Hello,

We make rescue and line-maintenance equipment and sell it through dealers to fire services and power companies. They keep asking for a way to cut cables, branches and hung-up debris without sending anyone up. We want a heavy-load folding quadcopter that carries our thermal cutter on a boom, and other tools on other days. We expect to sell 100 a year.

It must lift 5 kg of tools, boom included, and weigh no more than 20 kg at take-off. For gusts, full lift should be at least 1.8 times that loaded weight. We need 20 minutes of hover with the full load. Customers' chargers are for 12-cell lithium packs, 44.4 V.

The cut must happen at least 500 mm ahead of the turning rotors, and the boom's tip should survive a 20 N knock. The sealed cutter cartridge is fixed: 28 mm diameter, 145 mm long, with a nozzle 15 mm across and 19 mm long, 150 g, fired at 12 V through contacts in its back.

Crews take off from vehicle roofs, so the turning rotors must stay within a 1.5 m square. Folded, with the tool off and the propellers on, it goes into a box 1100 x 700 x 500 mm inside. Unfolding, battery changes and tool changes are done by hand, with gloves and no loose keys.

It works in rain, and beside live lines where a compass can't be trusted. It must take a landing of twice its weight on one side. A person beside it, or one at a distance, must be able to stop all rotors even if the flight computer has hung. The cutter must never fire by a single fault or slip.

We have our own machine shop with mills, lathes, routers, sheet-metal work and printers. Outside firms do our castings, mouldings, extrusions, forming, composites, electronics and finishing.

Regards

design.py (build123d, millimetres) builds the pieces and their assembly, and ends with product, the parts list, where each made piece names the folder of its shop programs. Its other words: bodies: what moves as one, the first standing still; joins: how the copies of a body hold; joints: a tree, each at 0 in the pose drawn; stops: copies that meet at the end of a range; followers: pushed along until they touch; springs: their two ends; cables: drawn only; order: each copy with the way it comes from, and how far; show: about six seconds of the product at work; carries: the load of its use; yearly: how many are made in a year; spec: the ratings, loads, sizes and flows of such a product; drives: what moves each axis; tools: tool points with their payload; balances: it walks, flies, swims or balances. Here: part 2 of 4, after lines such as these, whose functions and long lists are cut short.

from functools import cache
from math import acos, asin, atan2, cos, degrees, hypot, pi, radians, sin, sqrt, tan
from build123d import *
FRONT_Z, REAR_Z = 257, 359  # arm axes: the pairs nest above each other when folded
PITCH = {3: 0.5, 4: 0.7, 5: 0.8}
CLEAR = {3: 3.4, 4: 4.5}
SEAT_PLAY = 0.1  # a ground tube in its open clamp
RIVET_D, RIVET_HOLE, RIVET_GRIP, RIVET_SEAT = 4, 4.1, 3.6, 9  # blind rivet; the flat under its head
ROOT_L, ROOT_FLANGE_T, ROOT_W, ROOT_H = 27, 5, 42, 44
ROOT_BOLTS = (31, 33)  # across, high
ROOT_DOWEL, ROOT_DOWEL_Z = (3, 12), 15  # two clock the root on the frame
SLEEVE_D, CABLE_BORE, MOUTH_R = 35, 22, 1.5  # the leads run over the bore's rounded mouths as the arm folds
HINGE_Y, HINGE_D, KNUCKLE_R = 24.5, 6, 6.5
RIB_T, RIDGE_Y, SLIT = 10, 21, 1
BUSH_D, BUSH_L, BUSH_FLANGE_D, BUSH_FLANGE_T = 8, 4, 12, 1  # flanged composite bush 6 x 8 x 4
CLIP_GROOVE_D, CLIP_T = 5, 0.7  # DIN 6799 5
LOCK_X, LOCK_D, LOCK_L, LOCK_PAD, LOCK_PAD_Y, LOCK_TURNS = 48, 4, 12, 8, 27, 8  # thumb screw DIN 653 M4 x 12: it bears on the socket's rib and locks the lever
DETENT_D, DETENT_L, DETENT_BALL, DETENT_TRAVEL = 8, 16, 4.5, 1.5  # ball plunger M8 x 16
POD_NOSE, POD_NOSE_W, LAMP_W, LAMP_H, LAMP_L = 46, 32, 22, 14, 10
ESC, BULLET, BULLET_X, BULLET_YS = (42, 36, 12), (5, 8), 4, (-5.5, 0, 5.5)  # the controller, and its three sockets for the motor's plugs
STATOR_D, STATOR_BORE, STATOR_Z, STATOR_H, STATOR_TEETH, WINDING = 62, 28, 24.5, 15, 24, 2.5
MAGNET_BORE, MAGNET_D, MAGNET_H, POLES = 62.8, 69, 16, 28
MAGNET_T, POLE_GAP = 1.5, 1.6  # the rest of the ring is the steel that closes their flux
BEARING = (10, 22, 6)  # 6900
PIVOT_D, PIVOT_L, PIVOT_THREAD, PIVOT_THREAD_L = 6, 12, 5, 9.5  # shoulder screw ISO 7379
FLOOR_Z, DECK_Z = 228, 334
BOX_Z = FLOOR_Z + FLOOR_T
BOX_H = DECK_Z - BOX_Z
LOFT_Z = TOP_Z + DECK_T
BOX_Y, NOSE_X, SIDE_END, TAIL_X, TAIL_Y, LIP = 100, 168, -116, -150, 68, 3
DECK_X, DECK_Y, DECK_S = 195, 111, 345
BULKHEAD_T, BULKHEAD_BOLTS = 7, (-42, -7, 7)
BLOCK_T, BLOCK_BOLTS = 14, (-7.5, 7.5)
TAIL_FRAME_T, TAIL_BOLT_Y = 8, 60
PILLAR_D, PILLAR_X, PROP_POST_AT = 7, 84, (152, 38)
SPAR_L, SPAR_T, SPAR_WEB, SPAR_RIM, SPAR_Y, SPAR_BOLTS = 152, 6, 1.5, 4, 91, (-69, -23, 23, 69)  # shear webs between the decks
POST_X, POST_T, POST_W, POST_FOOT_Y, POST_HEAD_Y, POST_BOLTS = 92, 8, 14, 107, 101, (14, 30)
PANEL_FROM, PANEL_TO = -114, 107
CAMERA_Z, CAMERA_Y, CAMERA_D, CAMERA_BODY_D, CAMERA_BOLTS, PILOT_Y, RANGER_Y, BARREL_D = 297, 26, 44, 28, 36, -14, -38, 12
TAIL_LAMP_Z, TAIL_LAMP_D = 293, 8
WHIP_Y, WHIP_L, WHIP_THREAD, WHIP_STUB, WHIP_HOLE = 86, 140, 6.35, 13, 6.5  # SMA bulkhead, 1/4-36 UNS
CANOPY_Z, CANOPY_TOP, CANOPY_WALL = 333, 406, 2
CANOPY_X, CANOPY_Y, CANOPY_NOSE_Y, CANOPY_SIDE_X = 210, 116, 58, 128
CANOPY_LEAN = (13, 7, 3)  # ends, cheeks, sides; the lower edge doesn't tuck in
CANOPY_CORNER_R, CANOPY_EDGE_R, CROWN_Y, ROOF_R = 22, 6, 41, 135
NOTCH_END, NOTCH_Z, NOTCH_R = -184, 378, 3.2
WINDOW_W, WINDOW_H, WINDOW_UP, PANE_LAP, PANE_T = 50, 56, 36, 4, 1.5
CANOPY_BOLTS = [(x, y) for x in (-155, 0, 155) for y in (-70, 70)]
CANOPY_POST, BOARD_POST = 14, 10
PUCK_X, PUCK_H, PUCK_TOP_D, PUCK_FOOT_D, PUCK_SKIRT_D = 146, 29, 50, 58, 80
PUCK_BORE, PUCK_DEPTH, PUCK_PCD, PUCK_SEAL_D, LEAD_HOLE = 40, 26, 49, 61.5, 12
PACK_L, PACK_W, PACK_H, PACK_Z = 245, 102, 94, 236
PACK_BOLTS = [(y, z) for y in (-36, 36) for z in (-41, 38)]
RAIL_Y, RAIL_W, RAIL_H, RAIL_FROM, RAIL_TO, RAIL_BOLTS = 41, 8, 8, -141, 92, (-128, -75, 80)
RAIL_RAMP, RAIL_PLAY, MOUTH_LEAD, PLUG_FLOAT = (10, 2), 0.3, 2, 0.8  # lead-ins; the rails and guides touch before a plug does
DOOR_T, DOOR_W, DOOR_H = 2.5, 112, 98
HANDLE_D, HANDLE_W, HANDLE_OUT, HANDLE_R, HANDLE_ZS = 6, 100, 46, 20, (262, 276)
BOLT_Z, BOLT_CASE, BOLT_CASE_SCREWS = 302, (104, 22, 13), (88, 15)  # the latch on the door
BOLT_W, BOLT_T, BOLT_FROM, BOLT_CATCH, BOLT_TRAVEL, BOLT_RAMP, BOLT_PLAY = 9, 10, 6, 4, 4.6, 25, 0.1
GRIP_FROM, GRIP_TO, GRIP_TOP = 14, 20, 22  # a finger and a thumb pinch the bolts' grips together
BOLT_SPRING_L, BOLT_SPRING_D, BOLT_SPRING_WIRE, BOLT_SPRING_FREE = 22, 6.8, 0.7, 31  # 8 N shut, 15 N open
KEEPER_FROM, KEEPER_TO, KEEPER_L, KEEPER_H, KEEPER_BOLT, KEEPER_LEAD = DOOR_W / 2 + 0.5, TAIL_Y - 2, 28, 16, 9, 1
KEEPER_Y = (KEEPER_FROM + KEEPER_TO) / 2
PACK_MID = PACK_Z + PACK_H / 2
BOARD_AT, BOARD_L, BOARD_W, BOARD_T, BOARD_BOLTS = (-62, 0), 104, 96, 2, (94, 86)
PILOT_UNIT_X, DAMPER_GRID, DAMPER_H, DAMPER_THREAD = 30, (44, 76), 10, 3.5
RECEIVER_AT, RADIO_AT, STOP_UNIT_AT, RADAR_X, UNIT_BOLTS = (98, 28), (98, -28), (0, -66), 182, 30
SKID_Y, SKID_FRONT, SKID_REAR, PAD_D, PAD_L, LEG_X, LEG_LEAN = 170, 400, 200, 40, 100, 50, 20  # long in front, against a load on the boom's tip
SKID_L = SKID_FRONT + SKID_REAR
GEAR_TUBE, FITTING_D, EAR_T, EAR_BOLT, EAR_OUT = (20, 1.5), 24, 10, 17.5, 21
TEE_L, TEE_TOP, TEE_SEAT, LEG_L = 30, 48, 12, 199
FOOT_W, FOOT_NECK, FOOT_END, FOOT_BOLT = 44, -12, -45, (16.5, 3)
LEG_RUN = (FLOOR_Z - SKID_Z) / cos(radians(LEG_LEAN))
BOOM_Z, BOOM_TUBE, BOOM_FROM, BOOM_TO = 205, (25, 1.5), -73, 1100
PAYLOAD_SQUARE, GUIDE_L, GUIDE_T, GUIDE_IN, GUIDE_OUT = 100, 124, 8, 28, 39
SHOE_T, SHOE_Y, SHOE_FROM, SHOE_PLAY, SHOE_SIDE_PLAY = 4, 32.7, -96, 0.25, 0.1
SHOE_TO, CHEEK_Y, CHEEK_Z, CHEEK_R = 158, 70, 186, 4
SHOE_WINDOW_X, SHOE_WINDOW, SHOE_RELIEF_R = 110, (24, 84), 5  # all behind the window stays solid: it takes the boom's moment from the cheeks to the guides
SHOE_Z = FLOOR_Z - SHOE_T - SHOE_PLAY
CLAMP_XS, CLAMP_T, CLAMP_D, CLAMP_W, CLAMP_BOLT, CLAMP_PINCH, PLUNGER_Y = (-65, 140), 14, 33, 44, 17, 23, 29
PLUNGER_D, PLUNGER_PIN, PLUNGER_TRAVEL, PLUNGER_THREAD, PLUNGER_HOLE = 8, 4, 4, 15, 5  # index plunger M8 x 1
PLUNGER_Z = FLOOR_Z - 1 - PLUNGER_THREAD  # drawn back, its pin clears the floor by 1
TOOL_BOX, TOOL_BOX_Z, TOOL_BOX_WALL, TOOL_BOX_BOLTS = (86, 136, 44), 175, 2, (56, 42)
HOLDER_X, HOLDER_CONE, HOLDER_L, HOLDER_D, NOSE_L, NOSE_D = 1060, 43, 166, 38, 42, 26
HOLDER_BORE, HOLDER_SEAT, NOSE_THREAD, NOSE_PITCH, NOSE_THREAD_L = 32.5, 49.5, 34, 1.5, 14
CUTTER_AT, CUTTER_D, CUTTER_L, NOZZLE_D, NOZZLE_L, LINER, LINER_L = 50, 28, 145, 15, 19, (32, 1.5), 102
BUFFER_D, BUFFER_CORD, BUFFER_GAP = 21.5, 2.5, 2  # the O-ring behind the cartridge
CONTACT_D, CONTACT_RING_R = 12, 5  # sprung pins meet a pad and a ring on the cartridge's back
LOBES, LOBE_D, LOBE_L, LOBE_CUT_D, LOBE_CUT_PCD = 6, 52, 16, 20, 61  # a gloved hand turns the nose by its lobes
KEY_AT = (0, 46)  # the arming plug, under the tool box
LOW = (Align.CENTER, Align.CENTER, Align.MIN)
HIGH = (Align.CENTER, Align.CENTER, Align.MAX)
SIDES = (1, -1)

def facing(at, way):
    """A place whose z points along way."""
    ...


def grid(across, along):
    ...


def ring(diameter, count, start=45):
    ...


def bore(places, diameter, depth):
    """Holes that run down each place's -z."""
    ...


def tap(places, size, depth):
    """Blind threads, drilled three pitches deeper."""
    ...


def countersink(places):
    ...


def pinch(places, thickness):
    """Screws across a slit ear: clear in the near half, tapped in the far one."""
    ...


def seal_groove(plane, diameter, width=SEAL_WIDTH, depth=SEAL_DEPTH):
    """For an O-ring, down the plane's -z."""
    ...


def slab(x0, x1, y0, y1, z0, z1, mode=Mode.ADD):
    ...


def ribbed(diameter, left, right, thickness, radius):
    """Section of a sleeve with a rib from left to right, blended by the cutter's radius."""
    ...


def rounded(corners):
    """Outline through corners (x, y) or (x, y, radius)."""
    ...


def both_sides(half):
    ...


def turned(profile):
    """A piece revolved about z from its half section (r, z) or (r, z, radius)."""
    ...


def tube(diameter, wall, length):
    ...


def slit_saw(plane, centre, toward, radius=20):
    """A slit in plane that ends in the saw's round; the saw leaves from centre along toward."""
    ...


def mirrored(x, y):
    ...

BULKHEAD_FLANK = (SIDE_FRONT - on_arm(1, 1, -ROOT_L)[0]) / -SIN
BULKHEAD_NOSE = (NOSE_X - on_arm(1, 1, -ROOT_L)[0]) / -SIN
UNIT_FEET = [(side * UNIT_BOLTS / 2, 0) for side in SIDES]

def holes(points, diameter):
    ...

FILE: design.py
@cache
def make_bulkhead_left():
    """The box's front corner. x = 0 is the face that the arm root is bolted to; z = 0 is the arm's axis."""
    low, high = BOX_Z - FRONT_Z, DECK_Z - FRONT_Z
    with BuildPart() as bulkhead:
        slab(-BULKHEAD_T, 0, BULKHEAD_NOSE, BULKHEAD_FLANK, low, high)
        with BuildSketch(Plane.YZ.offset(-BULKHEAD_T)):  # pocket; the column that takes the arm's moment up to the deck stays solid
            with Locations((BULKHEAD_NOSE + 4, low + 13)):
                RectangleRounded(-ROOT_W / 2 - BULKHEAD_NOSE - 6, BOX_H - 26, 5.2, align=Align.MIN)
        extrude(amount=BULKHEAD_T - 2, mode=Mode.SUBTRACT)
        bore([facing((0, 0, 0), (1, 0, 0))], CABLE_BORE, BULKHEAD_T)
        bore([facing((0, y, z), (1, 0, 0)) for y, z in grid(*ROOT_BOLTS)], 4, BULKHEAD_T)
        bore([facing((0, 0, side * ROOT_DOWEL_Z), (1, 0, 0)) for side in SIDES], ROOT_DOWEL[0] - 0.02, BULKHEAD_T)
        tap([facing((-BULKHEAD_T / 2, y, z), (0, 0, way)) for y in BULKHEAD_BOLTS for z, way in ((low, -1), (high, 1))], 3, 8)
    return bulkhead.part


@cache
def make_bulkhead_right():
    with BuildPart() as bulkhead:
        add(mirror(make_bulkhead_left(), Plane.XZ, mode=Mode.PRIVATE))
    return bulkhead.part


@cache
def make_root_block():
    """Carries a rear arm between the decks."""
    with BuildPart() as block:
        slab(-BLOCK_T, 0, -ROOT_W / 2, ROOT_W / 2, -ROOT_H / 2, ROOT_H / 2)
        bore([facing((0, 0, 0), (1, 0, 0))], CABLE_BORE, BLOCK_T)
        bore([facing((0, y, z), (1, 0, 0)) for y, z in grid(*ROOT_BOLTS)], 4, BLOCK_T)
        bore([facing((0, 0, side * ROOT_DOWEL_Z), (1, 0, 0)) for side in SIDES], ROOT_DOWEL[0] - 0.02, BLOCK_T)
        tap([facing((-BLOCK_T / 2, y, side * ROOT_H / 2), (0, 0, side)) for y in BLOCK_BOLTS for side in SIDES], 4, 9)
    return block.part


@cache
def make_tail_frame():
    """The mouth of the battery bay; z = 0 is the battery's middle."""
    low, high = BOX_Z - PACK_MID, DECK_Z - PACK_MID
    with BuildPart() as frame:
        slab(0, TAIL_FRAME_T, 2 - TAIL_Y, TAIL_Y - 2, low, high)
        with BuildSketch(Plane.YZ):
            RectangleRounded(PACK_W + 1, PACK_H + 1, 5.2)
        extrude(amount=TAIL_FRAME_T, mode=Mode.SUBTRACT)
        chamfer(frame.faces().sort_by(Axis.X)[0].inner_wires()[0].edges(), MOUTH_LEAD)
        bore([facing((0, y, BOLT_Z - PACK_MID + z), (-1, 0, 0)) for y, z in grid(2 * KEEPER_Y, 2 * KEEPER_BOLT)], 3, TAIL_FRAME_T)
        tap([facing((TAIL_FRAME_T / 2, side * TAIL_BOLT_Y, z), (0, 0, way)) for side in SIDES for z, way in ((low, -1), (high, 1))], 3, 8)
    return frame.part


@cache
def make_box_pillar():
    """Square, and bonded to the side wall, whose shear it hands on to floor and deck."""
    with BuildPart() as pillar:
        Box(PILLAR_D, PILLAR_D, BOX_H, align=LOW)
        tap([facing((0, 0, 0), (0, 0, -1)), (0, 0, BOX_H)], 3, 8)
    return pillar.part


@cache
def make_bay_pillar():
    with BuildPart() as pillar:
        Cylinder(PILLAR_D / 2, ROOT_H, align=LOW)
        tap([facing((0, 0, 0), (0, 0, -1)), (0, 0, ROOT_H)], 3, 8)
    return pillar.part


@cache
def make_bay_spar():
    """Ties the top deck to the mid deck against the rear arms' bending moment; its pockets look to -y."""
    with BuildPart() as spar:
        Box(SPAR_L, SPAR_T, ROOT_H, align=LOW)
        with BuildSketch(Plane.XZ.offset(SPAR_T / 2)):
            for start, end in zip(SPAR_BOLTS, SPAR_BOLTS[1:]):
                with Locations(((start + end) / 2, ROOT_H / 2)):
                    RectangleRounded(end - start - 2 * SPAR_RIM, ROOT_H - 2 * SPAR_RIM, 5.2)
        extrude(amount=SPAR_WEB - SPAR_T, mode=Mode.SUBTRACT)
        tap([facing((x, 0, z), (0, 0, way)) for x in SPAR_BOLTS for z, way in ((0, -1), (ROOT_H, 1))], 3, 7)
    return spar.part


@cache
def make_bay_post():
    """y = 0 is the face that the panel lies on."""
    with BuildPart() as post:
        slab(-POST_T / 2, POST_T / 2, -POST_W, 0, 0, ROOT_H)
        tap([facing((0, POST_FOOT_Y - DECK_Y, 0), (0, 0, -1)), (0, POST_HEAD_Y - DECK_Y, ROOT_H)], 3, 7)
        tap([facing((0, 0, z), (0, 1, 0)) for z in POST_BOLTS], 3, 7)
    return post.part


# ---- Canopy: z = 0 is its lower edge
CANOPY_H = CANOPY_TOP - CANOPY_Z
DIMPLE_Z = LOFT_Z + CANOPY_POST + CANOPY_WALL - CANOPY_Z
PUCK_HOLES = [(side * (PUCK_X + x), y) for side in SIDES for x, y in ring(PUCK_PCD, 3, 0)]
WINDOWS = [Plane((side * CANOPY_X, 0, 0), (0, side, 0), (side * cos(radians(CANOPY_LEAN[0])), 0, sin(radians(CANOPY_LEAN[0])))) for side in SIDES]


def canopy_plan(z, inset):
    """The canopy's outline at height z, inset from its outside."""
    end, cheek, flank = (z * tan(radians(a)) + inset / cos(radians(a)) for a in CANOPY_LEAN)
    normal = Vector(CANOPY_Y - CANOPY_NOSE_Y, CANOPY_X - CANOPY_SIDE_X).normalized()
    reach, x, y, r = normal.X * CANOPY_X + normal.Y * CANOPY_NOSE_Y - cheek, CANOPY_X - end, CANOPY_Y - flank, CANOPY_CORNER_R - inset
    nose_y, side_x = (reach - normal.X * x) / normal.Y, (reach - normal.Y * y) / normal.X
    return Plane.XY.offset(z) * rounded(both_sides([(x, nose_y, r), (side_x, y, r), (-side_x, y, r), (-x, nose_y, r)]))


@cache
def canopy_body(inset, foot=0):
    """The solid inside the canopy's skin, inset from it and run on down to foot."""
    top, radius, sweep = CANOPY_H - inset, ROOF_R - inset, 40
    with BuildPart() as body:
        loft([canopy_plan(foot, inset), canopy_plan(CANOPY_H + 2, inset)], ruled=True)
        with BuildSketch(Plane.YZ):
            with BuildLine():
                eaves = (CROWN_Y + radius * sin(radians(sweep)), top - radius * (1 - cos(radians(sweep))))
                Line((-CROWN_Y, top), (CROWN_Y, top))
                RadiusArc((CROWN_Y, top), eaves, radius)
                Polyline(eaves, (eaves[0], foot - 1), (-eaves[0], foot - 1), (-eaves[0], eaves[1]))
                RadiusArc((-eaves[0], eaves[1]), (-CROWN_Y, top), radius)
            make_face()
        extrude(amount=CANOPY_X + 10, both=True, mode=Mode.INTERSECT)
        fillet([e for e in body.edges() if e.bounding_box().min.Z > CANOPY_H / 2 and e.bounding_box().size.X < 2 * CANOPY_SIDE_X + 20], CANOPY_EDGE_R - inset)
        with Locations(*[(x, y, DIMPLE_Z - inset) for x, y in CANOPY_BOLTS]):  # level seats for the screws
            Cone(3.6 + inset * 0.58, 8.2 + inset * 0.58 + inset * 0.58, 8 + inset, align=LOW, mode=Mode.SUBTRACT)
        fillet([e for e in body.edges(Select.LAST) if e.bounding_box().min.Z > DIMPLE_Z - inset + 0.05 and e.length > 10 and e.bounding_box().size.X < 20], CANOPY_WALL + 1 - inset)
    return body.part


@cache
def make_canopy():
    with BuildPart() as canopy:
        add(canopy_body(0))
        add(canopy_body(CANOPY_WALL, -5), mode=Mode.SUBTRACT)
        notch = rounded([(NOTCH_END, -10), (PANEL_TO, -10), (PANEL_TO, NOTCH_Z - CANOPY_Z, NOTCH_R), (NOTCH_END, NOTCH_Z - CANOPY_Z, NOTCH_R)])
        extrude(Plane.XZ * notch, CANOPY_Y + 5, both=True, mode=Mode.SUBTRACT)  # for the bay panels and the rear arms
        for plane in WINDOWS:
            with BuildSketch(plane):
                with Locations((0, WINDOW_UP)):
                    RectangleRounded(WINDOW_W, WINDOW_H, NOTCH_R)
            extrude(amount=CANOPY_WALL + 1, both=True, mode=Mode.SUBTRACT)
        bore([(x, y, CANOPY_H) for x, y in CANOPY_BOLTS + PUCK_HOLES], CLEAR[3] + 0.1, 12)
        bore([(side * PUCK_X, 0, CANOPY_H) for side in SIDES], LEAD_HOLE, 12)
    return canopy.part


@cache
def make_window():
    with BuildPart() as pane:
        with BuildSketch():
            RectangleRounded(WINDOW_W + 2 * PANE_LAP, WINDOW_H + 2 * PANE_LAP, 4)
        extrude(amount=PANE_T)
    return pane.part


@cache
def make_radome():
    with BuildPart() as radome:
        add(turned([(PUCK_BORE / 2, 0), (PUCK_SKIRT_D / 2, 0), (PUCK_SKIRT_D / 2, 1.5), (PUCK_FOOT_D / 2, 6, 4), (PUCK_TOP_D / 2, PUCK_H, 3), (0, PUCK_H), (0, PUCK_DEPTH), (PUCK_BORE / 2, PUCK_DEPTH)]))
        seal_groove(Plane.YX, PUCK_SEAL_D)
        tap([facing((x, y, 0), (0, 0, -1)) for x, y in ring(PUCK_PCD, 3, 0)], 3, 7)
    return radome.part


# ---- Battery bay
@cache
def make_battery_rail():
    """Its rear end is ramped and tapered, to find the pack's groove."""
    nose, lead = RAIL_FROM + RAIL_RAMP[0], RAIL_RAMP[1]
    with BuildPart() as rail:
        extrude(rounded(both_sides([(RAIL_FROM, RAIL_W / 2 - lead), (nose, RAIL_W / 2), (RAIL_TO, RAIL_W / 2)])), RAIL_H)
        extrude(Plane.XZ * rounded([(RAIL_FROM, RAIL_H - lead), (nose, RAIL_H), (RAIL_FROM, RAIL_H)]), RAIL_W, both=True, mode=Mode.SUBTRACT)
        bore([(x, 0, RAIL_H) for x in RAIL_BOLTS], 3, RAIL_H)
    return rail.part


HANDLE_HOLES = [(side * HANDLE_W / 2, z - PACK_MID) for z in HANDLE_ZS for side in SIDES]
DOOR_SINKS = HANDLE_HOLES + [(y, BOLT_Z - PACK_MID + z) for y, z in grid(*BOLT_CASE_SCREWS)]


@cache
def make_battery_door():
    """z = 0 is its outside."""
    with BuildPart() as door:
        with BuildSketch():
            RectangleRounded(DOOR_W, DOOR_H, 5)
            holes(PACK_BOLTS, CLEAR[4])
        extrude(amount=DOOR_T)
        countersink([(y, z, DOOR_T) for y, z in DOOR_SINKS])
    return door.part


@cache
def make_handle_bar():
    """Its ends stand on x = 0."""
    with BuildPart() as bar:
        with BuildLine() as path:
            FilletPolyline((0, HANDLE_W / 2), (-HANDLE_OUT, HANDLE_W / 2), (-HANDLE_OUT, -HANDLE_W / 2), (0, -HANDLE_W / 2), radius=HANDLE_R)
        with BuildSketch(Plane.YZ):
            with Locations((HANDLE_W / 2, 0)):
                Circle(HANDLE_D / 2)
        sweep(path=path.wire())
        bore([facing((0, side * HANDLE_W / 2, 0), (1, 0, 0)) for side in SIDES], 3, 10)
    return bar.part


# The battery's latch: x runs across the door from its middle, z out from its outside
BOLT_AXIS = BOLT_PLAY + BOLT_T / 2


@cache
def make_battery_bolt():
    """Its ramp rides over the keeper as the pack is pushed home, and its square back snaps in behind it."""
    tip, top, ramp = KEEPER_FROM + BOLT_CATCH, BOLT_PLAY + BOLT_T, BOLT_T - 1
    with BuildPart() as bolt:
        extrude(Plane.XZ * rounded([(BOLT_FROM, BOLT_PLAY), (tip - ramp * tan(radians(BOLT_RAMP)), BOLT_PLAY), (tip, BOLT_PLAY + ramp), (tip, top), (BOLT_FROM, top)]), BOLT_W / 2, both=True)
        with BuildSketch(Plane.XY.offset(top)):
            with Locations(((GRIP_FROM + GRIP_TO) / 2, 0)):
                RectangleRounded(GRIP_TO - GRIP_FROM, BOLT_W, 2.5)
        extrude(amount=GRIP_TOP - top)
        bore([facing((BOLT_FROM, 0, BOLT_AXIS), (-1, 0, 0))], BOLT_SPRING_D + 0.4, BOLT_SPRING_L / 2 - BOLT_FROM)
    return bolt.part


@cache
def make_bolt_case():
    """The ends of its two windows stop the bolts' grips."""
    length, width, height = BOLT_CASE
    way = BOLT_W + 3 * BOLT_PLAY
    with BuildPart() as housing:
        with BuildSketch():
            RectangleRounded(length, width, 3)
            with Locations(*[(side * (GRIP_FROM + GRIP_TO - BOLT_TRAVEL) / 2, 0) for side in SIDES]):
                RectangleRounded(GRIP_TO - GRIP_FROM + BOLT_TRAVEL, way, 2.1, mode=Mode.SUBTRACT)
        extrude(amount=height)
        slab(-length, length, -way / 2, way / 2, 0, BOLT_T + 2 * BOLT_PLAY, Mode.SUBTRACT)
        tap([facing((x, y, 0), (0, 0, -1)) for x, y in grid(*BOLT_CASE_SCREWS)], 3, 8.5)
    return housing.part


@cache
def make_bolt_spring():
    return tube(BOLT_SPRING_D, BOLT_SPRING_WIRE, BOLT_SPRING_L)


@cache
def make_bolt_keeper():
    """A bridge that stands on the tail frame, beside the door."""
    top, way = KEEPER_H - DOOR_T, BOLT_W + 2
    with BuildPart() as keeper:
        slab(KEEPER_FROM, KEEPER_TO, -KEEPER_L / 2, KEEPER_L / 2, -DOOR_T, top)
        chamfer(keeper.edges().filter_by(Axis.Y).group_by(Axis.Z)[-1].sort_by(Axis.X)[0], KEEPER_LEAD)
        slab(KEEPER_FROM, KEEPER_TO, -way / 2, way / 2, -DOOR_T, BOLT_T + 2.5 * BOLT_PLAY, Mode.SUBTRACT)
        bore([(KEEPER_Y, side * KEEPER_BOLT, top) for side in SIDES], CLEAR[3], KEEPER_H)
    return keeper.part


# ---- Landing gear: x along the skid, z up the leg, the clamp ears toward +y
TEE_SAW, FOOT_SAW = (TEE_TOP - 10, 28.5), (FOOT_END + 8, 28.5)


@cache
def make_skid_tee():
    r = FITTING_D / 2
    with BuildSketch() as block:
        Circle(r)
        Rectangle(FITTING_D, r + 1, align=(Align.CENTER, Align.MIN))
        with Locations((EAR_OUT / 2, 0)):
            Rectangle(EAR_OUT, EAR_T)
        fillet([v for v in block.vertices() if abs(abs(v.Y) - EAR_T / 2) < 1e-4 and v.X < r + 0.1], 5.2)
    with BuildPart() as tee:
        extrude(Plane.YZ * block.sketch, TEE_L / 2, both=True)
        extrude(Plane((0, 0, r + 1), (0, 1, 0), (0, 0, 1)) * ribbed(FITTING_D, 0, EAR_OUT, EAR_T, 5.2), TEE_TOP - r - 1)
        extrude(Plane.YZ * rounded([(r, r + 1), (30, r + 1), (30, TEE_TOP - 12), (EAR_OUT, TEE_TOP - 12), (r, TEE_TOP - 21, 5.2)]), TEE_L / 2, both=True, mode=Mode.SUBTRACT)
        bore([facing((TEE_L / 2, 0, 0), (1, 0, 0))], GEAR_TUBE[0] + SEAT_PLAY, TEE_L)
        bore([(0, 0, TEE_TOP)], GEAR_TUBE[0] + SEAT_PLAY, TEE_TOP - TEE_SEAT)
        pinch([facing((EAR_T / 2, EAR_BOLT, TEE_TOP - 6), (1, 0, 0))], EAR_T)
        pinch([facing((side * (TEE_L / 2 - 5), EAR_BOLT + 0.5, -EAR_T / 2), (0, 0, -1)) for side in SIDES], EAR_T)
        add(slit_saw(Plane.ZY, TEE_SAW, (1, 0)), mode=Mode.SUBTRACT)
        slab(-TEE_L / 2, TEE_L / 2, 5, EAR_OUT, -SLIT / 2, SLIT / 2, Mode.SUBTRACT)
    return tee.part


FOOT_PLANE = Plane((0, 0, 0), (1, 0, 0), (0, sin(radians(LEG_LEAN)), cos(radians(LEG_LEAN))))  # the floor's underside


@cache
def make_leg_socket():
    r = FITTING_D / 2
    with BuildPart() as socket:
        with BuildSketch(Plane.XY.offset(FOOT_NECK)):
            RectangleRounded(FOOT_W, FITTING_D, 4)
        extrude(amount=20)
        split(bisect_by=FOOT_PLANE, keep=Keep.BOTTOM)
        extrude(Plane((0, 0, FOOT_END), (0, 1, 0), (0, 0, 1)) * ribbed(FITTING_D, 0, EAR_OUT, EAR_T, 5.2), FOOT_NECK - FOOT_END)
        extrude(Plane.YZ * rounded([(r, FOOT_NECK), (30, FOOT_NECK), (30, FOOT_END + 12), (EAR_OUT, FOOT_END + 12), (r, FOOT_END + 21, 5.2)]), r, both=True, mode=Mode.SUBTRACT)
        bore([facing((0, 0, FOOT_END), (0, 0, -1))], GEAR_TUBE[0] + SEAT_PLAY, TEE_SEAT + LEG_L - LEG_RUN - FOOT_END)
        pinch([facing((EAR_T / 2, EAR_BOLT, FOOT_END + 6), (1, 0, 0))], EAR_T)
        tap([FOOT_PLANE.location * Pos(side * FOOT_BOLT[0], -FOOT_BOLT[1]) for side in SIDES], 4, 8)
        add(slit_saw(Plane.ZY, FOOT_SAW, (-1, 0)), mode=Mode.SUBTRACT)
    return socket.part


@cache
def make_leg():
    return tube(*GEAR_TUBE, LEG_L)


@cache
def make_skid():
    return tube(*GEAR_TUBE, SKID_L)


@cache
def make_skid_pad():
    return tube(PAD_D, (PAD_D - GEAR_TUBE[0]) / 2, PAD_L)


# ---- Tool
CLAMP_HOLES = [p for x in CLAMP_XS for p in mirrored(x, CLAMP_BOLT)]
PLUG_HOLES = mirrored(SHOE_FROM + 8, 10)


@cache
def make_payload_guide():
    """One side of the quick-change slide; z = 0 lies on the floor's underside."""
    x, y, end = PAYLOAD_SQUARE / 2, PAYLOAD_SQUARE / 2 + 6, GUIDE_L / 2
    with BuildPart() as guide:
        extrude(rounded([(-end, GUIDE_IN), (end, GUIDE_IN), (end, y, 5), (x - 8, y, 5), (x - 16, GUIDE_OUT, 5.2), (16 - x, GUIDE_OUT, 5.2), (8 - x, y, 5), (-end, y, 5)]), -GUIDE_T)
        slab(-end, end, GUIDE_IN, SHOE_Y + SHOE_SIDE_PLAY, SHOE_Z - FLOOR_Z, 0, Mode.SUBTRACT)
        bore([(side * x, x, 0) for side in SIDES], 4, GUIDE_T)
    return guide.part


@cache
def shoe_plan(reach):
    """The shoe laid flat, its front part reaching so far to each side. The shoulders stop on the guides' front ends."""
    with BuildSketch() as plan:
        add(rounded(both_sides([(SHOE_TO, reach, 4), (GUIDE_L / 2, reach, 4), (GUIDE_L / 2, SHOE_Y), (SHOE_FROM + 10, SHOE_Y), (SHOE_FROM, SHOE_Y - 4, 2)])))
        with Locations((SHOE_WINDOW_X, 0)):
            RectangleRounded(*SHOE_WINDOW, 8, mode=Mode.SUBTRACT)
        holes(mirrored(GUIDE_L / 2, SHOE_Y + SHOE_RELIEF_R), 2 * SHOE_RELIEF_R)  # round the shoulders' roots and clear the guides' corners
        holes([(CLAMP_XS[1], PLUNGER_Y)], PLUNGER_D + 0.5)
    return plan.sketch


@cache
def make_tool_shoe():
    """Two cheeks are bent down from its front part; they stiffen it over the boom's clamp."""
    low, inner = CHEEK_Z - SHOE_Z, CHEEK_Y - SHOE_T
    with BuildPart() as shoe:
        extrude(Plane.YZ * rounded([(CHEEK_Y, low), (CHEEK_Y, SHOE_T, CHEEK_R + SHOE_T), (-CHEEK_Y, SHOE_T, CHEEK_R + SHOE_T), (-CHEEK_Y, low), (-inner, low),
                                    (-inner, 0, CHEEK_R), (inner, 0, CHEEK_R), (inner, low)]), SHOE_TO, both=True)
        extrude(shoe_plan(2 * CHEEK_Y), 50, both=True, mode=Mode.INTERSECT)
        fillet([e for e in shoe.edges().filter_by(Axis.Y) if abs(e.center().Z - low) < 1e-4], 4)
        countersink([(x, y, SHOE_T) for x, y in CLAMP_HOLES + PLUG_HOLES + grid(*TOOL_BOX_BOLTS)])
    return shoe.part


def boom_clamp(plunger):
    """About the boom's axis, which runs along x; the front one has an ear for the plunger."""
    top, r, half = SHOE_Z - BOOM_Z, CLAMP_D / 2, CLAMP_W / 2
    under = PLUNGER_Z - BOOM_Z
    with BuildSketch() as section:
        Circle(r)
        reach = PLUNGER_Y + 8 if plunger else half
        add(rounded([(-half, under, 2), (reach, under, 2), (reach, top), (-half, top)]))
        add(rounded([(-EAR_T / 2, 0), (-EAR_T / 2, -CLAMP_PINCH - 4, 2), (EAR_T / 2, -CLAMP_PINCH - 4, 2), (EAR_T / 2, 0)]))
        fillet([v for v in section.vertices() if abs(hypot(v.X, v.Y) - r) < 1e-4 and abs(v.Y) > 1], 3.2)
        Circle((BOOM_TUBE[0] + SEAT_PLAY) / 2, mode=Mode.SUBTRACT)
    with BuildPart() as clamp:
        extrude(Plane.YZ * section.sketch, CLAMP_T / 2, both=True)
        tap([(0, side * CLAMP_BOLT, top) for side in SIDES], 3, 8)
        pinch([facing((0, -EAR_T / 2, -CLAMP_PINCH), (0, -1, 0))], EAR_T)
        slab(-CLAMP_T / 2, CLAMP_T / 2, -SLIT / 2, SLIT / 2, -40, 0, Mode.SUBTRACT)
        if plunger:
            bore([(0, PLUNGER_Y, top)], PLUNGER_D, top - under)
    return clamp.part


@cache
def make_boom_clamp_rear():
    return boom_clamp(plunger=False)


@cache
def make_boom_clamp_front():
    return boom_clamp(plunger=True)


@cache
def make_tool_box():
    length, width, height = TOOL_BOX
    with BuildPart() as box:
        with BuildSketch():
            RectangleRounded(length, width, 6)
        extrude(amount=height)
        with BuildSketch(Plane.XY.offset(TOOL_BOX_WALL)):
            RectangleRounded(length - 2 * TOOL_BOX_WALL, width - 2 * TOOL_BOX_WALL, 4)
        extrude(amount=height, mode=Mode.SUBTRACT)
        with BuildSketch(Plane.YZ):  # the boom and the leads beside it pass both walls
            with Locations((0, BOOM_Z - TOOL_BOX_Z + 10)):
                RectangleRounded(BOOM_TUBE[0] + 16, BOOM_TUBE[0] + 22, 12)
        extrude(amount=length, both=True, mode=Mode.SUBTRACT)
        with Locations(*grid(*TOOL_BOX_BOLTS)):
            Cylinder(4.5, SHOE_Z - TOOL_BOX_Z, align=LOW)
        bore([(x, y, SHOE_Z - TOOL_BOX_Z) for x, y in grid(*TOOL_BOX_BOLTS)], 4, 9)  # heat-set inserts M3
        bore([(*KEY_AT, TOOL_BOX_WALL)], BARREL_D + 0.4, TOOL_BOX_WALL)
    return box.part


@cache
def make_boom():
    return tube(*BOOM_TUBE, BOOM_TO - BOOM_FROM)


@cache
def make_tool_holder():
    r, socket, depth = HOLDER_D / 2, BOOM_TUBE[0] / 2 + 0.05, BOOM_TO - HOLDER_X
    recess, bottom = (BUFFER_D + BUFFER_CORD) / 2, CUTTER_AT - BUFFER_GAP
    return turned([(socket, 0), (socket + 1.2, 0), (r, HOLDER_CONE), (r, HOLDER_L), (NOSE_THREAD / 2, HOLDER_L), (NOSE_THREAD / 2, HOLDER_L - NOSE_THREAD_L - 2),
                   (HOLDER_BORE / 2, HOLDER_L - NOSE_THREAD_L - 2), (HOLDER_BORE / 2, HOLDER_SEAT), (recess, HOLDER_SEAT), (recess, bottom), (CONTACT_D / 2, bottom), (CONTACT_D / 2, depth), (socket, depth)])


@cache
def make_tool_liner():
    return tube(*LINER, LINER_L)


@cache
def make_tool_nose():
    """Screws into the holder and presses the cartridge on its O-ring, which keeps the thread tight; z = 0 is its shoulder."""
    r, seat, thread = HOLDER_D / 2, CUTTER_AT + CUTTER_L - HOLDER_L, NOSE_THREAD / 2
    with BuildPart() as nose:
        add(turned([(CUTTER_D / 2 + 0.25, -NOSE_THREAD_L), (thread - 1, -NOSE_THREAD_L), (thread, 1 - NOSE_THREAD_L), (thread, -2.5), (thread - 1.1, -2.5), (thread - 1.1, 0), (LOBE_D / 2, 0, 2), (LOBE_D / 2, LOBE_L, 2), (r, LOBE_L),
                    (r, seat - 9), (NOSE_D / 2, NOSE_L), (NOZZLE_D / 2 + 0.5, NOSE_L), (NOZZLE_D / 2 + 0.5, seat), (CUTTER_D / 2 + 0.25, seat)]))
        bore([(x, y, LOBE_L) for x, y in ring(LOBE_CUT_PCD, LOBES, 0)], LOBE_CUT_D, LOBE_L)
    return nose.part


@cache
def make_power_board():
    with BuildPart() as board:
        with BuildSketch():
            RectangleRounded(BOARD_L, BOARD_W, 3)
            holes(grid(*BOARD_BOLTS), 3.2)
        extrude(amount=BOARD_T)
    return board.part


# ---- Bought parts
def hex_socket(z, across, depth):
    with BuildPart() as socket:
        with BuildSketch(Plane.XY.offset(z)):
            RegularPolygon(across / 2, 6, major_radius=False)
        extrude(amount=-depth)
    return socket.part


def shank(d, length):
    return [(0, -length), (d / 2 - 0.7 * PITCH[d], -length), (d / 2, 0.7 * PITCH[d] - length)]


@cache
def make_cap_screw(d, length):  # ISO 4762
    r, key = {3: (2.75, 2.5), 4: (3.5, 3)}[d]
    with BuildPart() as screw:
        add(turned([*shank(d, length), (d / 2, 0), (r, 0), (r, 0.9 * d), (0.9 * r, d), (0, d)]))
        add(hex_socket(d, key, 0.55 * d), mode=Mode.SUBTRACT)
    return screw.part


@cache
def make_button_screw(d, length):  # ISO 7380
    r, k, key = 0.95 * d, 0.55 * d, {3: 2, 4: 2.5}[d]
    with BuildPart() as screw:
        add(turned([*shank(d, length), (d / 2, 0), (r, 0), (r, 0.15 * k), (0.7 * r, k, 0.6 * d), (0, k)]))
        add(hex_socket(k, key, 0.6 * k), mode=Mode.SUBTRACT)
    return screw.part


@cache
def make_countersunk_screw(length):  # ISO 10642 M3
    with BuildPart() as screw:
        add(turned([*shank(3, length), (1.5, -1.86), (3.36, 0), (0, 0)]))
        add(hex_socket(0, 2, 1.1), mode=Mode.SUBTRACT)
    return screw.part


@cache
def make_shoulder_screw():  # ISO 7379
    r, neck, neck_l, head, top = PIVOT_D / 2, 1.93, 2.4, 5, PIVOT_L + 4.5
    with BuildPart() as screw:
        add(turned([*shank(PIVOT_THREAD, PIVOT_THREAD_L), (PIVOT_THREAD / 2, -neck_l), (neck, -neck_l), (neck, 0), (r, 0), (r, PIVOT_L), (head, PIVOT_L), (head, top - 0.4),
                    (head - 0.4, top), (0, top)]))
        add(hex_socket(top, 3, neck_l), mode=Mode.SUBTRACT)
    return screw.part


@cache
def make_thumb_screw():  # DIN 653
    with BuildPart() as screw:
        add(turned([*shank(LOCK_D, LOCK_L), (LOCK_D / 2, 0), (7.6, 0), (8, 0.4), (8, 3.1), (7.6, 3.5), (0, 3.5)]))
        with PolarLocations(8, 24):
            Box(0.6, 0.6, 7, rotation=(0, 0, 45), mode=Mode.SUBTRACT)
    return screw.part


@cache
def make_dowel(d, length):  # ISO 2338
    r, end = d / 2, d / 10
    return turned([(0, 0), (r - end, 0), (r, end), (r, length - end), (r - end, length), (0, length)])


@cache
def make_rivet():
    """As set, with its mandrel; z = 0 is the underside of its head."""
    r, back = RIVET_D / 2, -RIVET_GRIP
    return turned([(0, 0.5), (1.2, 0.5), (1.2, 1.7), (2.7, 1.4), (4.2, 0.6), (4.2, 0), (r, 0), (r, back), (2.9, back - 0.5), (2.9, back - 2), (r, back - 4), (r - 0.2, back - 5.6, 1), (0, back - 5.6)])


@cache
def make_detent_body():
    """z = 0 is its nose."""
    r, room = DETENT_D / 2, DETENT_BALL / 2 + 0.05
    with BuildPart() as body:
        add(turned([(0, -DETENT_L), (r - 0.6, -DETENT_L), (r, 0.6 - DETENT_L), (r, -0.6), (r - 0.6, 0), (room - 0.08, 0), (room - 0.08, -0.3), (room, -0.3), (room, -10), (0, -10)]))
        slab(-r, r, -0.6, 0.6, -DETENT_L, 1.5 - DETENT_L, Mode.SUBTRACT)
    return body.part


@cache
def make_detent_ball():
    with BuildPart() as ball:
        with Locations((0, 0, DETENT_TRAVEL - DETENT_BALL / 2)):
            Sphere(DETENT_BALL / 2)
    return ball.part


@cache
def make_grommet(hole, inside, panel, flange):
    """The panel lies from z = 0 down."""
    return turned([(inside / 2, 2), (flange / 2, 2, 0.8), (flange / 2, 0), (hole / 2, 0), (hole / 2, -panel), (flange / 2, -panel), (flange / 2, -panel - 2, 0.8), (inside / 2, -panel - 2)])


@cache
def make_rubber_bush(diameter, wall, length):
    return tube(diameter, wall, length)


@cache
def make_bush():
    r, end = HINGE_D / 2, BUSH_FLANGE_T - BUSH_L
    return turned([(BUSH_D / 2, 0), (BUSH_FLANGE_D / 2, 0), (BUSH_FLANGE_D / 2, BUSH_FLANGE_T), (r, BUSH_FLANGE_T), (r, end), (BUSH_D / 2, end)])


@cache
def make_e_clip():  # its mouth looks to +x
    with BuildPart() as clip:
        with BuildSketch():
            Circle(5.5)
            Circle(CLIP_GROOVE_D / 2, mode=Mode.SUBTRACT)
            add(rounded([(0, -2.05), (2, -2.05), (6, -3.5), (6, 3.5), (2, 2.05), (0, 2.05)]), mode=Mode.SUBTRACT)
        extrude(amount=CLIP_T)
    return clip.part

@cache
def make_bearing_inner():
    return tube(13.8, 1.9, BEARING[2])


@cache
def make_bearing_outer():
    return tube(BEARING[1], 3.9, BEARING[2])


@cache
def make_hexagon(across, length, thread):
    """A standoff or a panel nut."""
    with BuildPart() as nut:
        with BuildSketch():
            RegularPolygon(across / 2, 6, major_radius=False)
            Circle(thread / 2, mode=Mode.SUBTRACT)
        extrude(amount=length)
    return nut.part


@cache
def make_insert():
    return turned([(1.5, 0), (2, 0), (2, -6), (1.5, -6)])


@cache
def make_o_ring(diameter, cord):
    """Drawn round: it reaches into both faces by its squeeze."""
    with BuildPart() as seal:
        Torus(diameter / 2, cord / 2)
    return seal.part


@cache
def make_stator():
    with BuildPart() as stator:
        with BuildSketch():
            Circle(STATOR_D / 2)
            Circle(STATOR_BORE / 2, mode=Mode.SUBTRACT)
            with PolarLocations(STATOR_D / 2, STATOR_TEETH, 180 / STATOR_TEETH):
                Rectangle(3, 1.6, mode=Mode.SUBTRACT)
        extrude(amount=STATOR_H)
        with BuildSketch(Plane.XY.offset(-WINDING)):
            with PolarLocations(23, STATOR_TEETH):
                RectangleRounded(11, 4.2, 1.5)
        extrude(amount=STATOR_H + 2 * WINDING)
    return stator.part


@cache
def make_magnet_ring():
    with BuildPart() as magnets:
        with BuildSketch():
            Circle(MAGNET_D / 2)
            Circle(MAGNET_BORE / 2, mode=Mode.SUBTRACT)
            with PolarLocations(MAGNET_BORE / 2, POLES):
                Rectangle(2 * MAGNET_T, POLE_GAP, mode=Mode.SUBTRACT)
        extrude(amount=MAGNET_H)
    return magnets.part


def case(length, width, height, tapped=(), radius=2, depth=8):
    """A unit's case on z = 0, with M3 threads in its underside."""
    with BuildPart() as unit:
        with BuildSketch():
            RectangleRounded(length, width, radius)
        extrude(amount=height)
        if tapped:
            bore([facing((x, y, 0), (0, 0, -1)) for x, y in tapped], 3, depth)
    return unit.part


@cache
def make_speed_controller():
    with BuildPart() as unit:
        add(case(*ESC, radius=4))
        with Locations(*[(-8, y, ESC[2]) for y in (-13, 13)]):  # capacitors
            Cylinder(4, 18, rotation=(0, 90, 0))
        with Locations(*[(BULLET_X, y, ESC[2] + BULLET[0] / 2 - 0.5) for y in BULLET_YS]):
            Cylinder(BULLET[0] / 2, BULLET[1], rotation=(0, 90, 0))
    return unit.part


@cache
def make_lamp():
    return case(LAMP_L, LAMP_W - 0.2, LAMP_H - 0.1, radius=1)


@cache
def make_flight_controller():
    with BuildPart() as unit:
        add(case(DAMPER_GRID[0] + 10, DAMPER_GRID[1] + 10, 2, radius=5))
        add(case(DAMPER_GRID[0] + 10, DAMPER_GRID[1] - 14, 12, radius=4))
        add(case(36, 36, 22, radius=4))  # the damped, heated inertial block
        bore([(x, y, 2) for x, y in grid(*DAMPER_GRID)], CLEAR[3], 2)
    return unit.part


@cache
def make_damper():
    """A blind insert in each end, with rubber between them."""
    return turned([(0, DAMPER_THREAD), (1.5, DAMPER_THREAD), (1.5, 0), (5, 0), (5, DAMPER_H), (1.5, DAMPER_H), (1.5, DAMPER_H - DAMPER_THREAD), (0, DAMPER_H - DAMPER_THREAD)])


@cache
def make_stop_unit():
    return case(40, 24, 12, UNIT_FEET)


@cache
def make_receiver():
    return case(44, 40, 14, UNIT_FEET)


@cache
def make_radio():
    with BuildPart() as unit:
        add(case(44, 40, 18, UNIT_FEET))
        with Locations((0, 0, 18)):
            with GridLocations(1, 5, 1, 7):
                Box(44, 3, 5, align=HIGH, mode=Mode.SUBTRACT)
    return unit.part


@cache
def make_radar():
    return case(16, 48, 48, mirrored(0, UNIT_BOLTS / 2))


@cache
def make_gnss_antenna():
    return case(PUCK_BORE - 2, PUCK_BORE - 2, 20, radius=PUCK_BORE / 2 - 1.01)


@cache
def make_tool_camera():
    """z = 0 lies on the nose plate."""
    r = CAMERA_D / 2
    with BuildPart() as camera:
        add(turned([(0, -24), (CAMERA_BODY_D / 2, -24), (CAMERA_BODY_D / 2, 0), (r, 0), (r, 12), (r - 3, 15), (12, 15), (10, 12), (0, 12)]))
        bore([facing((0, side * CAMERA_BOLTS / 2, 0), (0, 0, -1)) for side in SIDES], 3, 8)
    return camera.part


@cache
def make_pilot_camera():
    return turned([(0, -20), (BARREL_D / 2, -20), (BARREL_D / 2, 0), (8.5, 0), (8.5, 6), (7.5, 7), (5, 7), (4, 5.5), (0, 5.5)])


@cache
def make_rangefinder():
    return turned([(0, -18), (BARREL_D / 2, -18), (BARREL_D / 2, 0), (7, 0), (7, 2), (6.5, 2.5), (4.5, 2.5), (4, 1.5), (0, 1.5)])


@cache
def make_tail_lamp():
    return turned([(0, -18), (TAIL_LAMP_D / 2, -18), (TAIL_LAMP_D / 2, 0), (5, 0), (5, 1.5), (2.5, 1.5), (1.5, 2.5), (0, 2.5)])


@cache
def make_button_body():
    return turned([(0, -18), (BARREL_D / 2, -18), (BARREL_D / 2, 0), (7, 0), (7, 1), (6.5, 1.5), (4.6, 1.5), (4.6, -4.2), (0, -4.2)])


@cache
def make_button_cap():
    return turned([(0, -2.7), (4.5, -2.7), (4.5, 1.8), (0, 1.8)])


@cache
def make_whip_antenna():
    """Hangs from z = 0; SMA bulkhead thread above."""
    return turned([(0, WHIP_STUB), (WHIP_THREAD / 2, WHIP_STUB), (WHIP_THREAD / 2, 0), (5.5, 0), (5.5, -24), (4.5, -28), (3.5, -WHIP_L, 3), (0, -WHIP_L)])


@cache
def make_battery_pack():
    """x = 0 is its tail, z = 0 its middle."""
    groove, mouth = RAIL_W / 2 + RAIL_PLAY, PACK_L - RAIL_RAMP[0]
    plan = rounded(both_sides([(0, groove), (mouth, groove), (PACK_L, groove + 1)]))
    with BuildPart() as pack:
        with BuildSketch(Plane.YZ):
            RectangleRounded(PACK_W, PACK_H, 6)
        extrude(amount=PACK_L)
        chamfer(pack.edges().group_by(Axis.X)[-1], MOUTH_LEAD)
        for side in SIDES:
            extrude(Pos(0, side * RAIL_Y, BOX_Z + RAIL_H - PACK_MID) * plan, -10, mode=Mode.SUBTRACT)
        extrude(Pos(0, 0, DECK_Z - RAIL_H - RAIL_PLAY - PACK_MID) * plan, 10, mode=Mode.SUBTRACT)  # the upper rail holds its nose down
        slab(PACK_L, PACK_L + 10, -17, 17, BOX_Z + 14 - PACK_MID, BOX_Z + 30 - PACK_MID)  # its plug
        chamfer(pack.edges().group_by(Axis.X)[-1], 1)
        bore([facing((0, y, z), (-1, 0, 0)) for y, z in PACK_BOLTS], 4, 10)
    return pack.part


@cache
def make_battery_socket():
    with BuildPart() as socket:
        add(case(30, 46, 38, mirrored(0, UNIT_BOLTS / 2), depth=9))
        slab(-15, -5.5, -17 - PLUG_FLOAT, 17 + PLUG_FLOAT, 14 - PLUG_FLOAT, 30 + PLUG_FLOAT, Mode.SUBTRACT)
        with Locations(*[facing((-6, side * 9, 22), (1, 0, 0)) for side in SIDES]):  # its floating contacts end on the plug's face
            Cylinder(4, 0.5, align=LOW)
    return socket.part


@cache
def make_contact_socket():
    with BuildPart() as socket:
        add(case(15, 30, 16, mirrored(0, 10), radius=1))
        slab(2.5, 7.5, -6 - PLUG_FLOAT, 6 + PLUG_FLOAT, FLOOR_Z - SHOE_Z + 3 - PLUG_FLOAT, FLOOR_Z - SHOE_Z + 9.5 + PLUG_FLOAT, Mode.SUBTRACT)
    return socket.part


@cache
def make_contact_plug():
    with BuildPart() as plug:
        add(case(16, 30, 11, mirrored(0, 10), radius=1, depth=9))
        slab(-13, -8, -6, 6, 3, 9.5)
    return plug.part


@cache
def make_firing_unit():
    return case(44, 32, 20)


@cache
def make_key_socket():
    """z = 0 lies on the panel."""
    return turned([(0, -18), (BARREL_D / 2, -18), (BARREL_D / 2, 0), (7.5, 0), (7.5, 3), (4.05, 3), (4.05, -7), (0, -7)])


@cache
def make_key_plug():
    return turned([(0, -6.5), (3.5, -6.5), (4, -6), (4, 3), (6, 3), (5, 9), (6, 15, 1.5), (0, 15)])


@cache
def make_cutter_contact():
    """z = 0 lies on the holder's seat. Its pins are drawn pressed in."""
    with BuildPart() as contact:
        add(turned([(0, -8), (CONTACT_D / 2 - 0.05, -8), (CONTACT_D / 2 - 0.05, 0), (8, 0), (8, 1), (0, 1)]))
        with Locations((0, 0), (CONTACT_RING_R, 0)):
            Cylinder(1, BUFFER_GAP, align=LOW)
    return contact.part


@cache
def make_cutter():
    with BuildPart() as cutter:
        add(turned([(0, 0), (CUTTER_D / 2, 0), (CUTTER_D / 2, CUTTER_L), (NOZZLE_D / 2, CUTTER_L), (NOZZLE_D / 2, CUTTER_L + NOZZLE_L - 2), (NOZZLE_D / 2 - 2, CUTTER_L + NOZZLE_L),
                    (2, CUTTER_L + NOZZLE_L), (2, CUTTER_L + 8), (0, CUTTER_L + 8)]))
        for r in (CONTACT_RING_R - 2, CONTACT_RING_R + 2):  # insulation parts pad, ring and case
            seal_groove(Plane.YX, 2 * r, 1, 0.3)
    return cutter.part


@cache
def make_plunger_body():
    with BuildPart() as body:
        Cylinder(PLUNGER_D / 2, PLUNGER_THREAD, align=HIGH)
        with BuildSketch():
            RegularPolygon(5, 6, major_radius=False)
        extrude(amount=5)
        Cylinder(PLUNGER_PIN / 2 + 0.03, 4 * PLUNGER_THREAD, mode=Mode.SUBTRACT)
    return body.part


@cache
def make_plunger_pin():
    r, tip = PLUNGER_PIN / 2, -PLUNGER_THREAD - PLUNGER_TRAVEL
    return turned([(0, tip), (r - 0.3, tip), (r, tip + 0.3), (r, 5), (5.6, 5), (5.6, 11, 4), (9, 15, 1.5), (9, 22, 4), (0, 22)])


# ---- Where each copy goes
PLACES, WHERE = {}, {}


def place(piece, *locations):
    """Notes the places of copies of a piece, and gives their names."""
    names = []
    for location in locations:
        PLACES.setdefault(piece, []).append(location)
        names.append(f"{piece}-{len(PLACES[piece])}")
        WHERE[names[-1]] = location
    return names


def spot(location, x=0, y=0, z=0):
    return [round(v, 3) for v in (location * Pos(x, y, z)).position]


def way(location, x=0, y=0, z=1):
    return [round(v, 5) for v in (location * Pos(x, y, z)).position - location.position]


def above(points, z):
    return [Pos(x, y, z) for x, y in points]


def below(points, z):
    return [Pos(x, y, z) * FLIP for x, y in points]


def put(names, direction, travel=30):
    return {"put": names, "from": list(direction), "travel": travel}


def drive(names, sense=1, travel=24):
    """Steps for screws, pins and rings, which come along their own z; those that come the same way share a step."""
    steps = {}
    for name in names:
        steps.setdefault(tuple(way(WHERE[name], z=sense)), []).append(name)
    return [put(same, direction, travel) for direction, same in steps.items()]


def group(name, first, *steps):
    return {"group": name, "steps": [{"put": first}, *(s for step in steps for s in (step if isinstance(step, list) else [step]))]}


def members(aside):
    return [name for step in aside["steps"] for name in (members(step) if "group" in step else step["put"]) if name[0] != "@"]


FLIP, ALONG_X = Rot(180, 0, 0), Rot(0, 90, 0)
UP, DOWN, FORWARD, BACK = (0, 0, 1), (0, 0, -1), (1, 0, 0), (-1, 0, 0)
bodies, joins, joints, stops, followers, springs, drives = {"frame": []}, [], [], [], [], [], []
corner_steps, arm_steps, hinges, pods, blade_folds = {}, [], {}, {}, {}
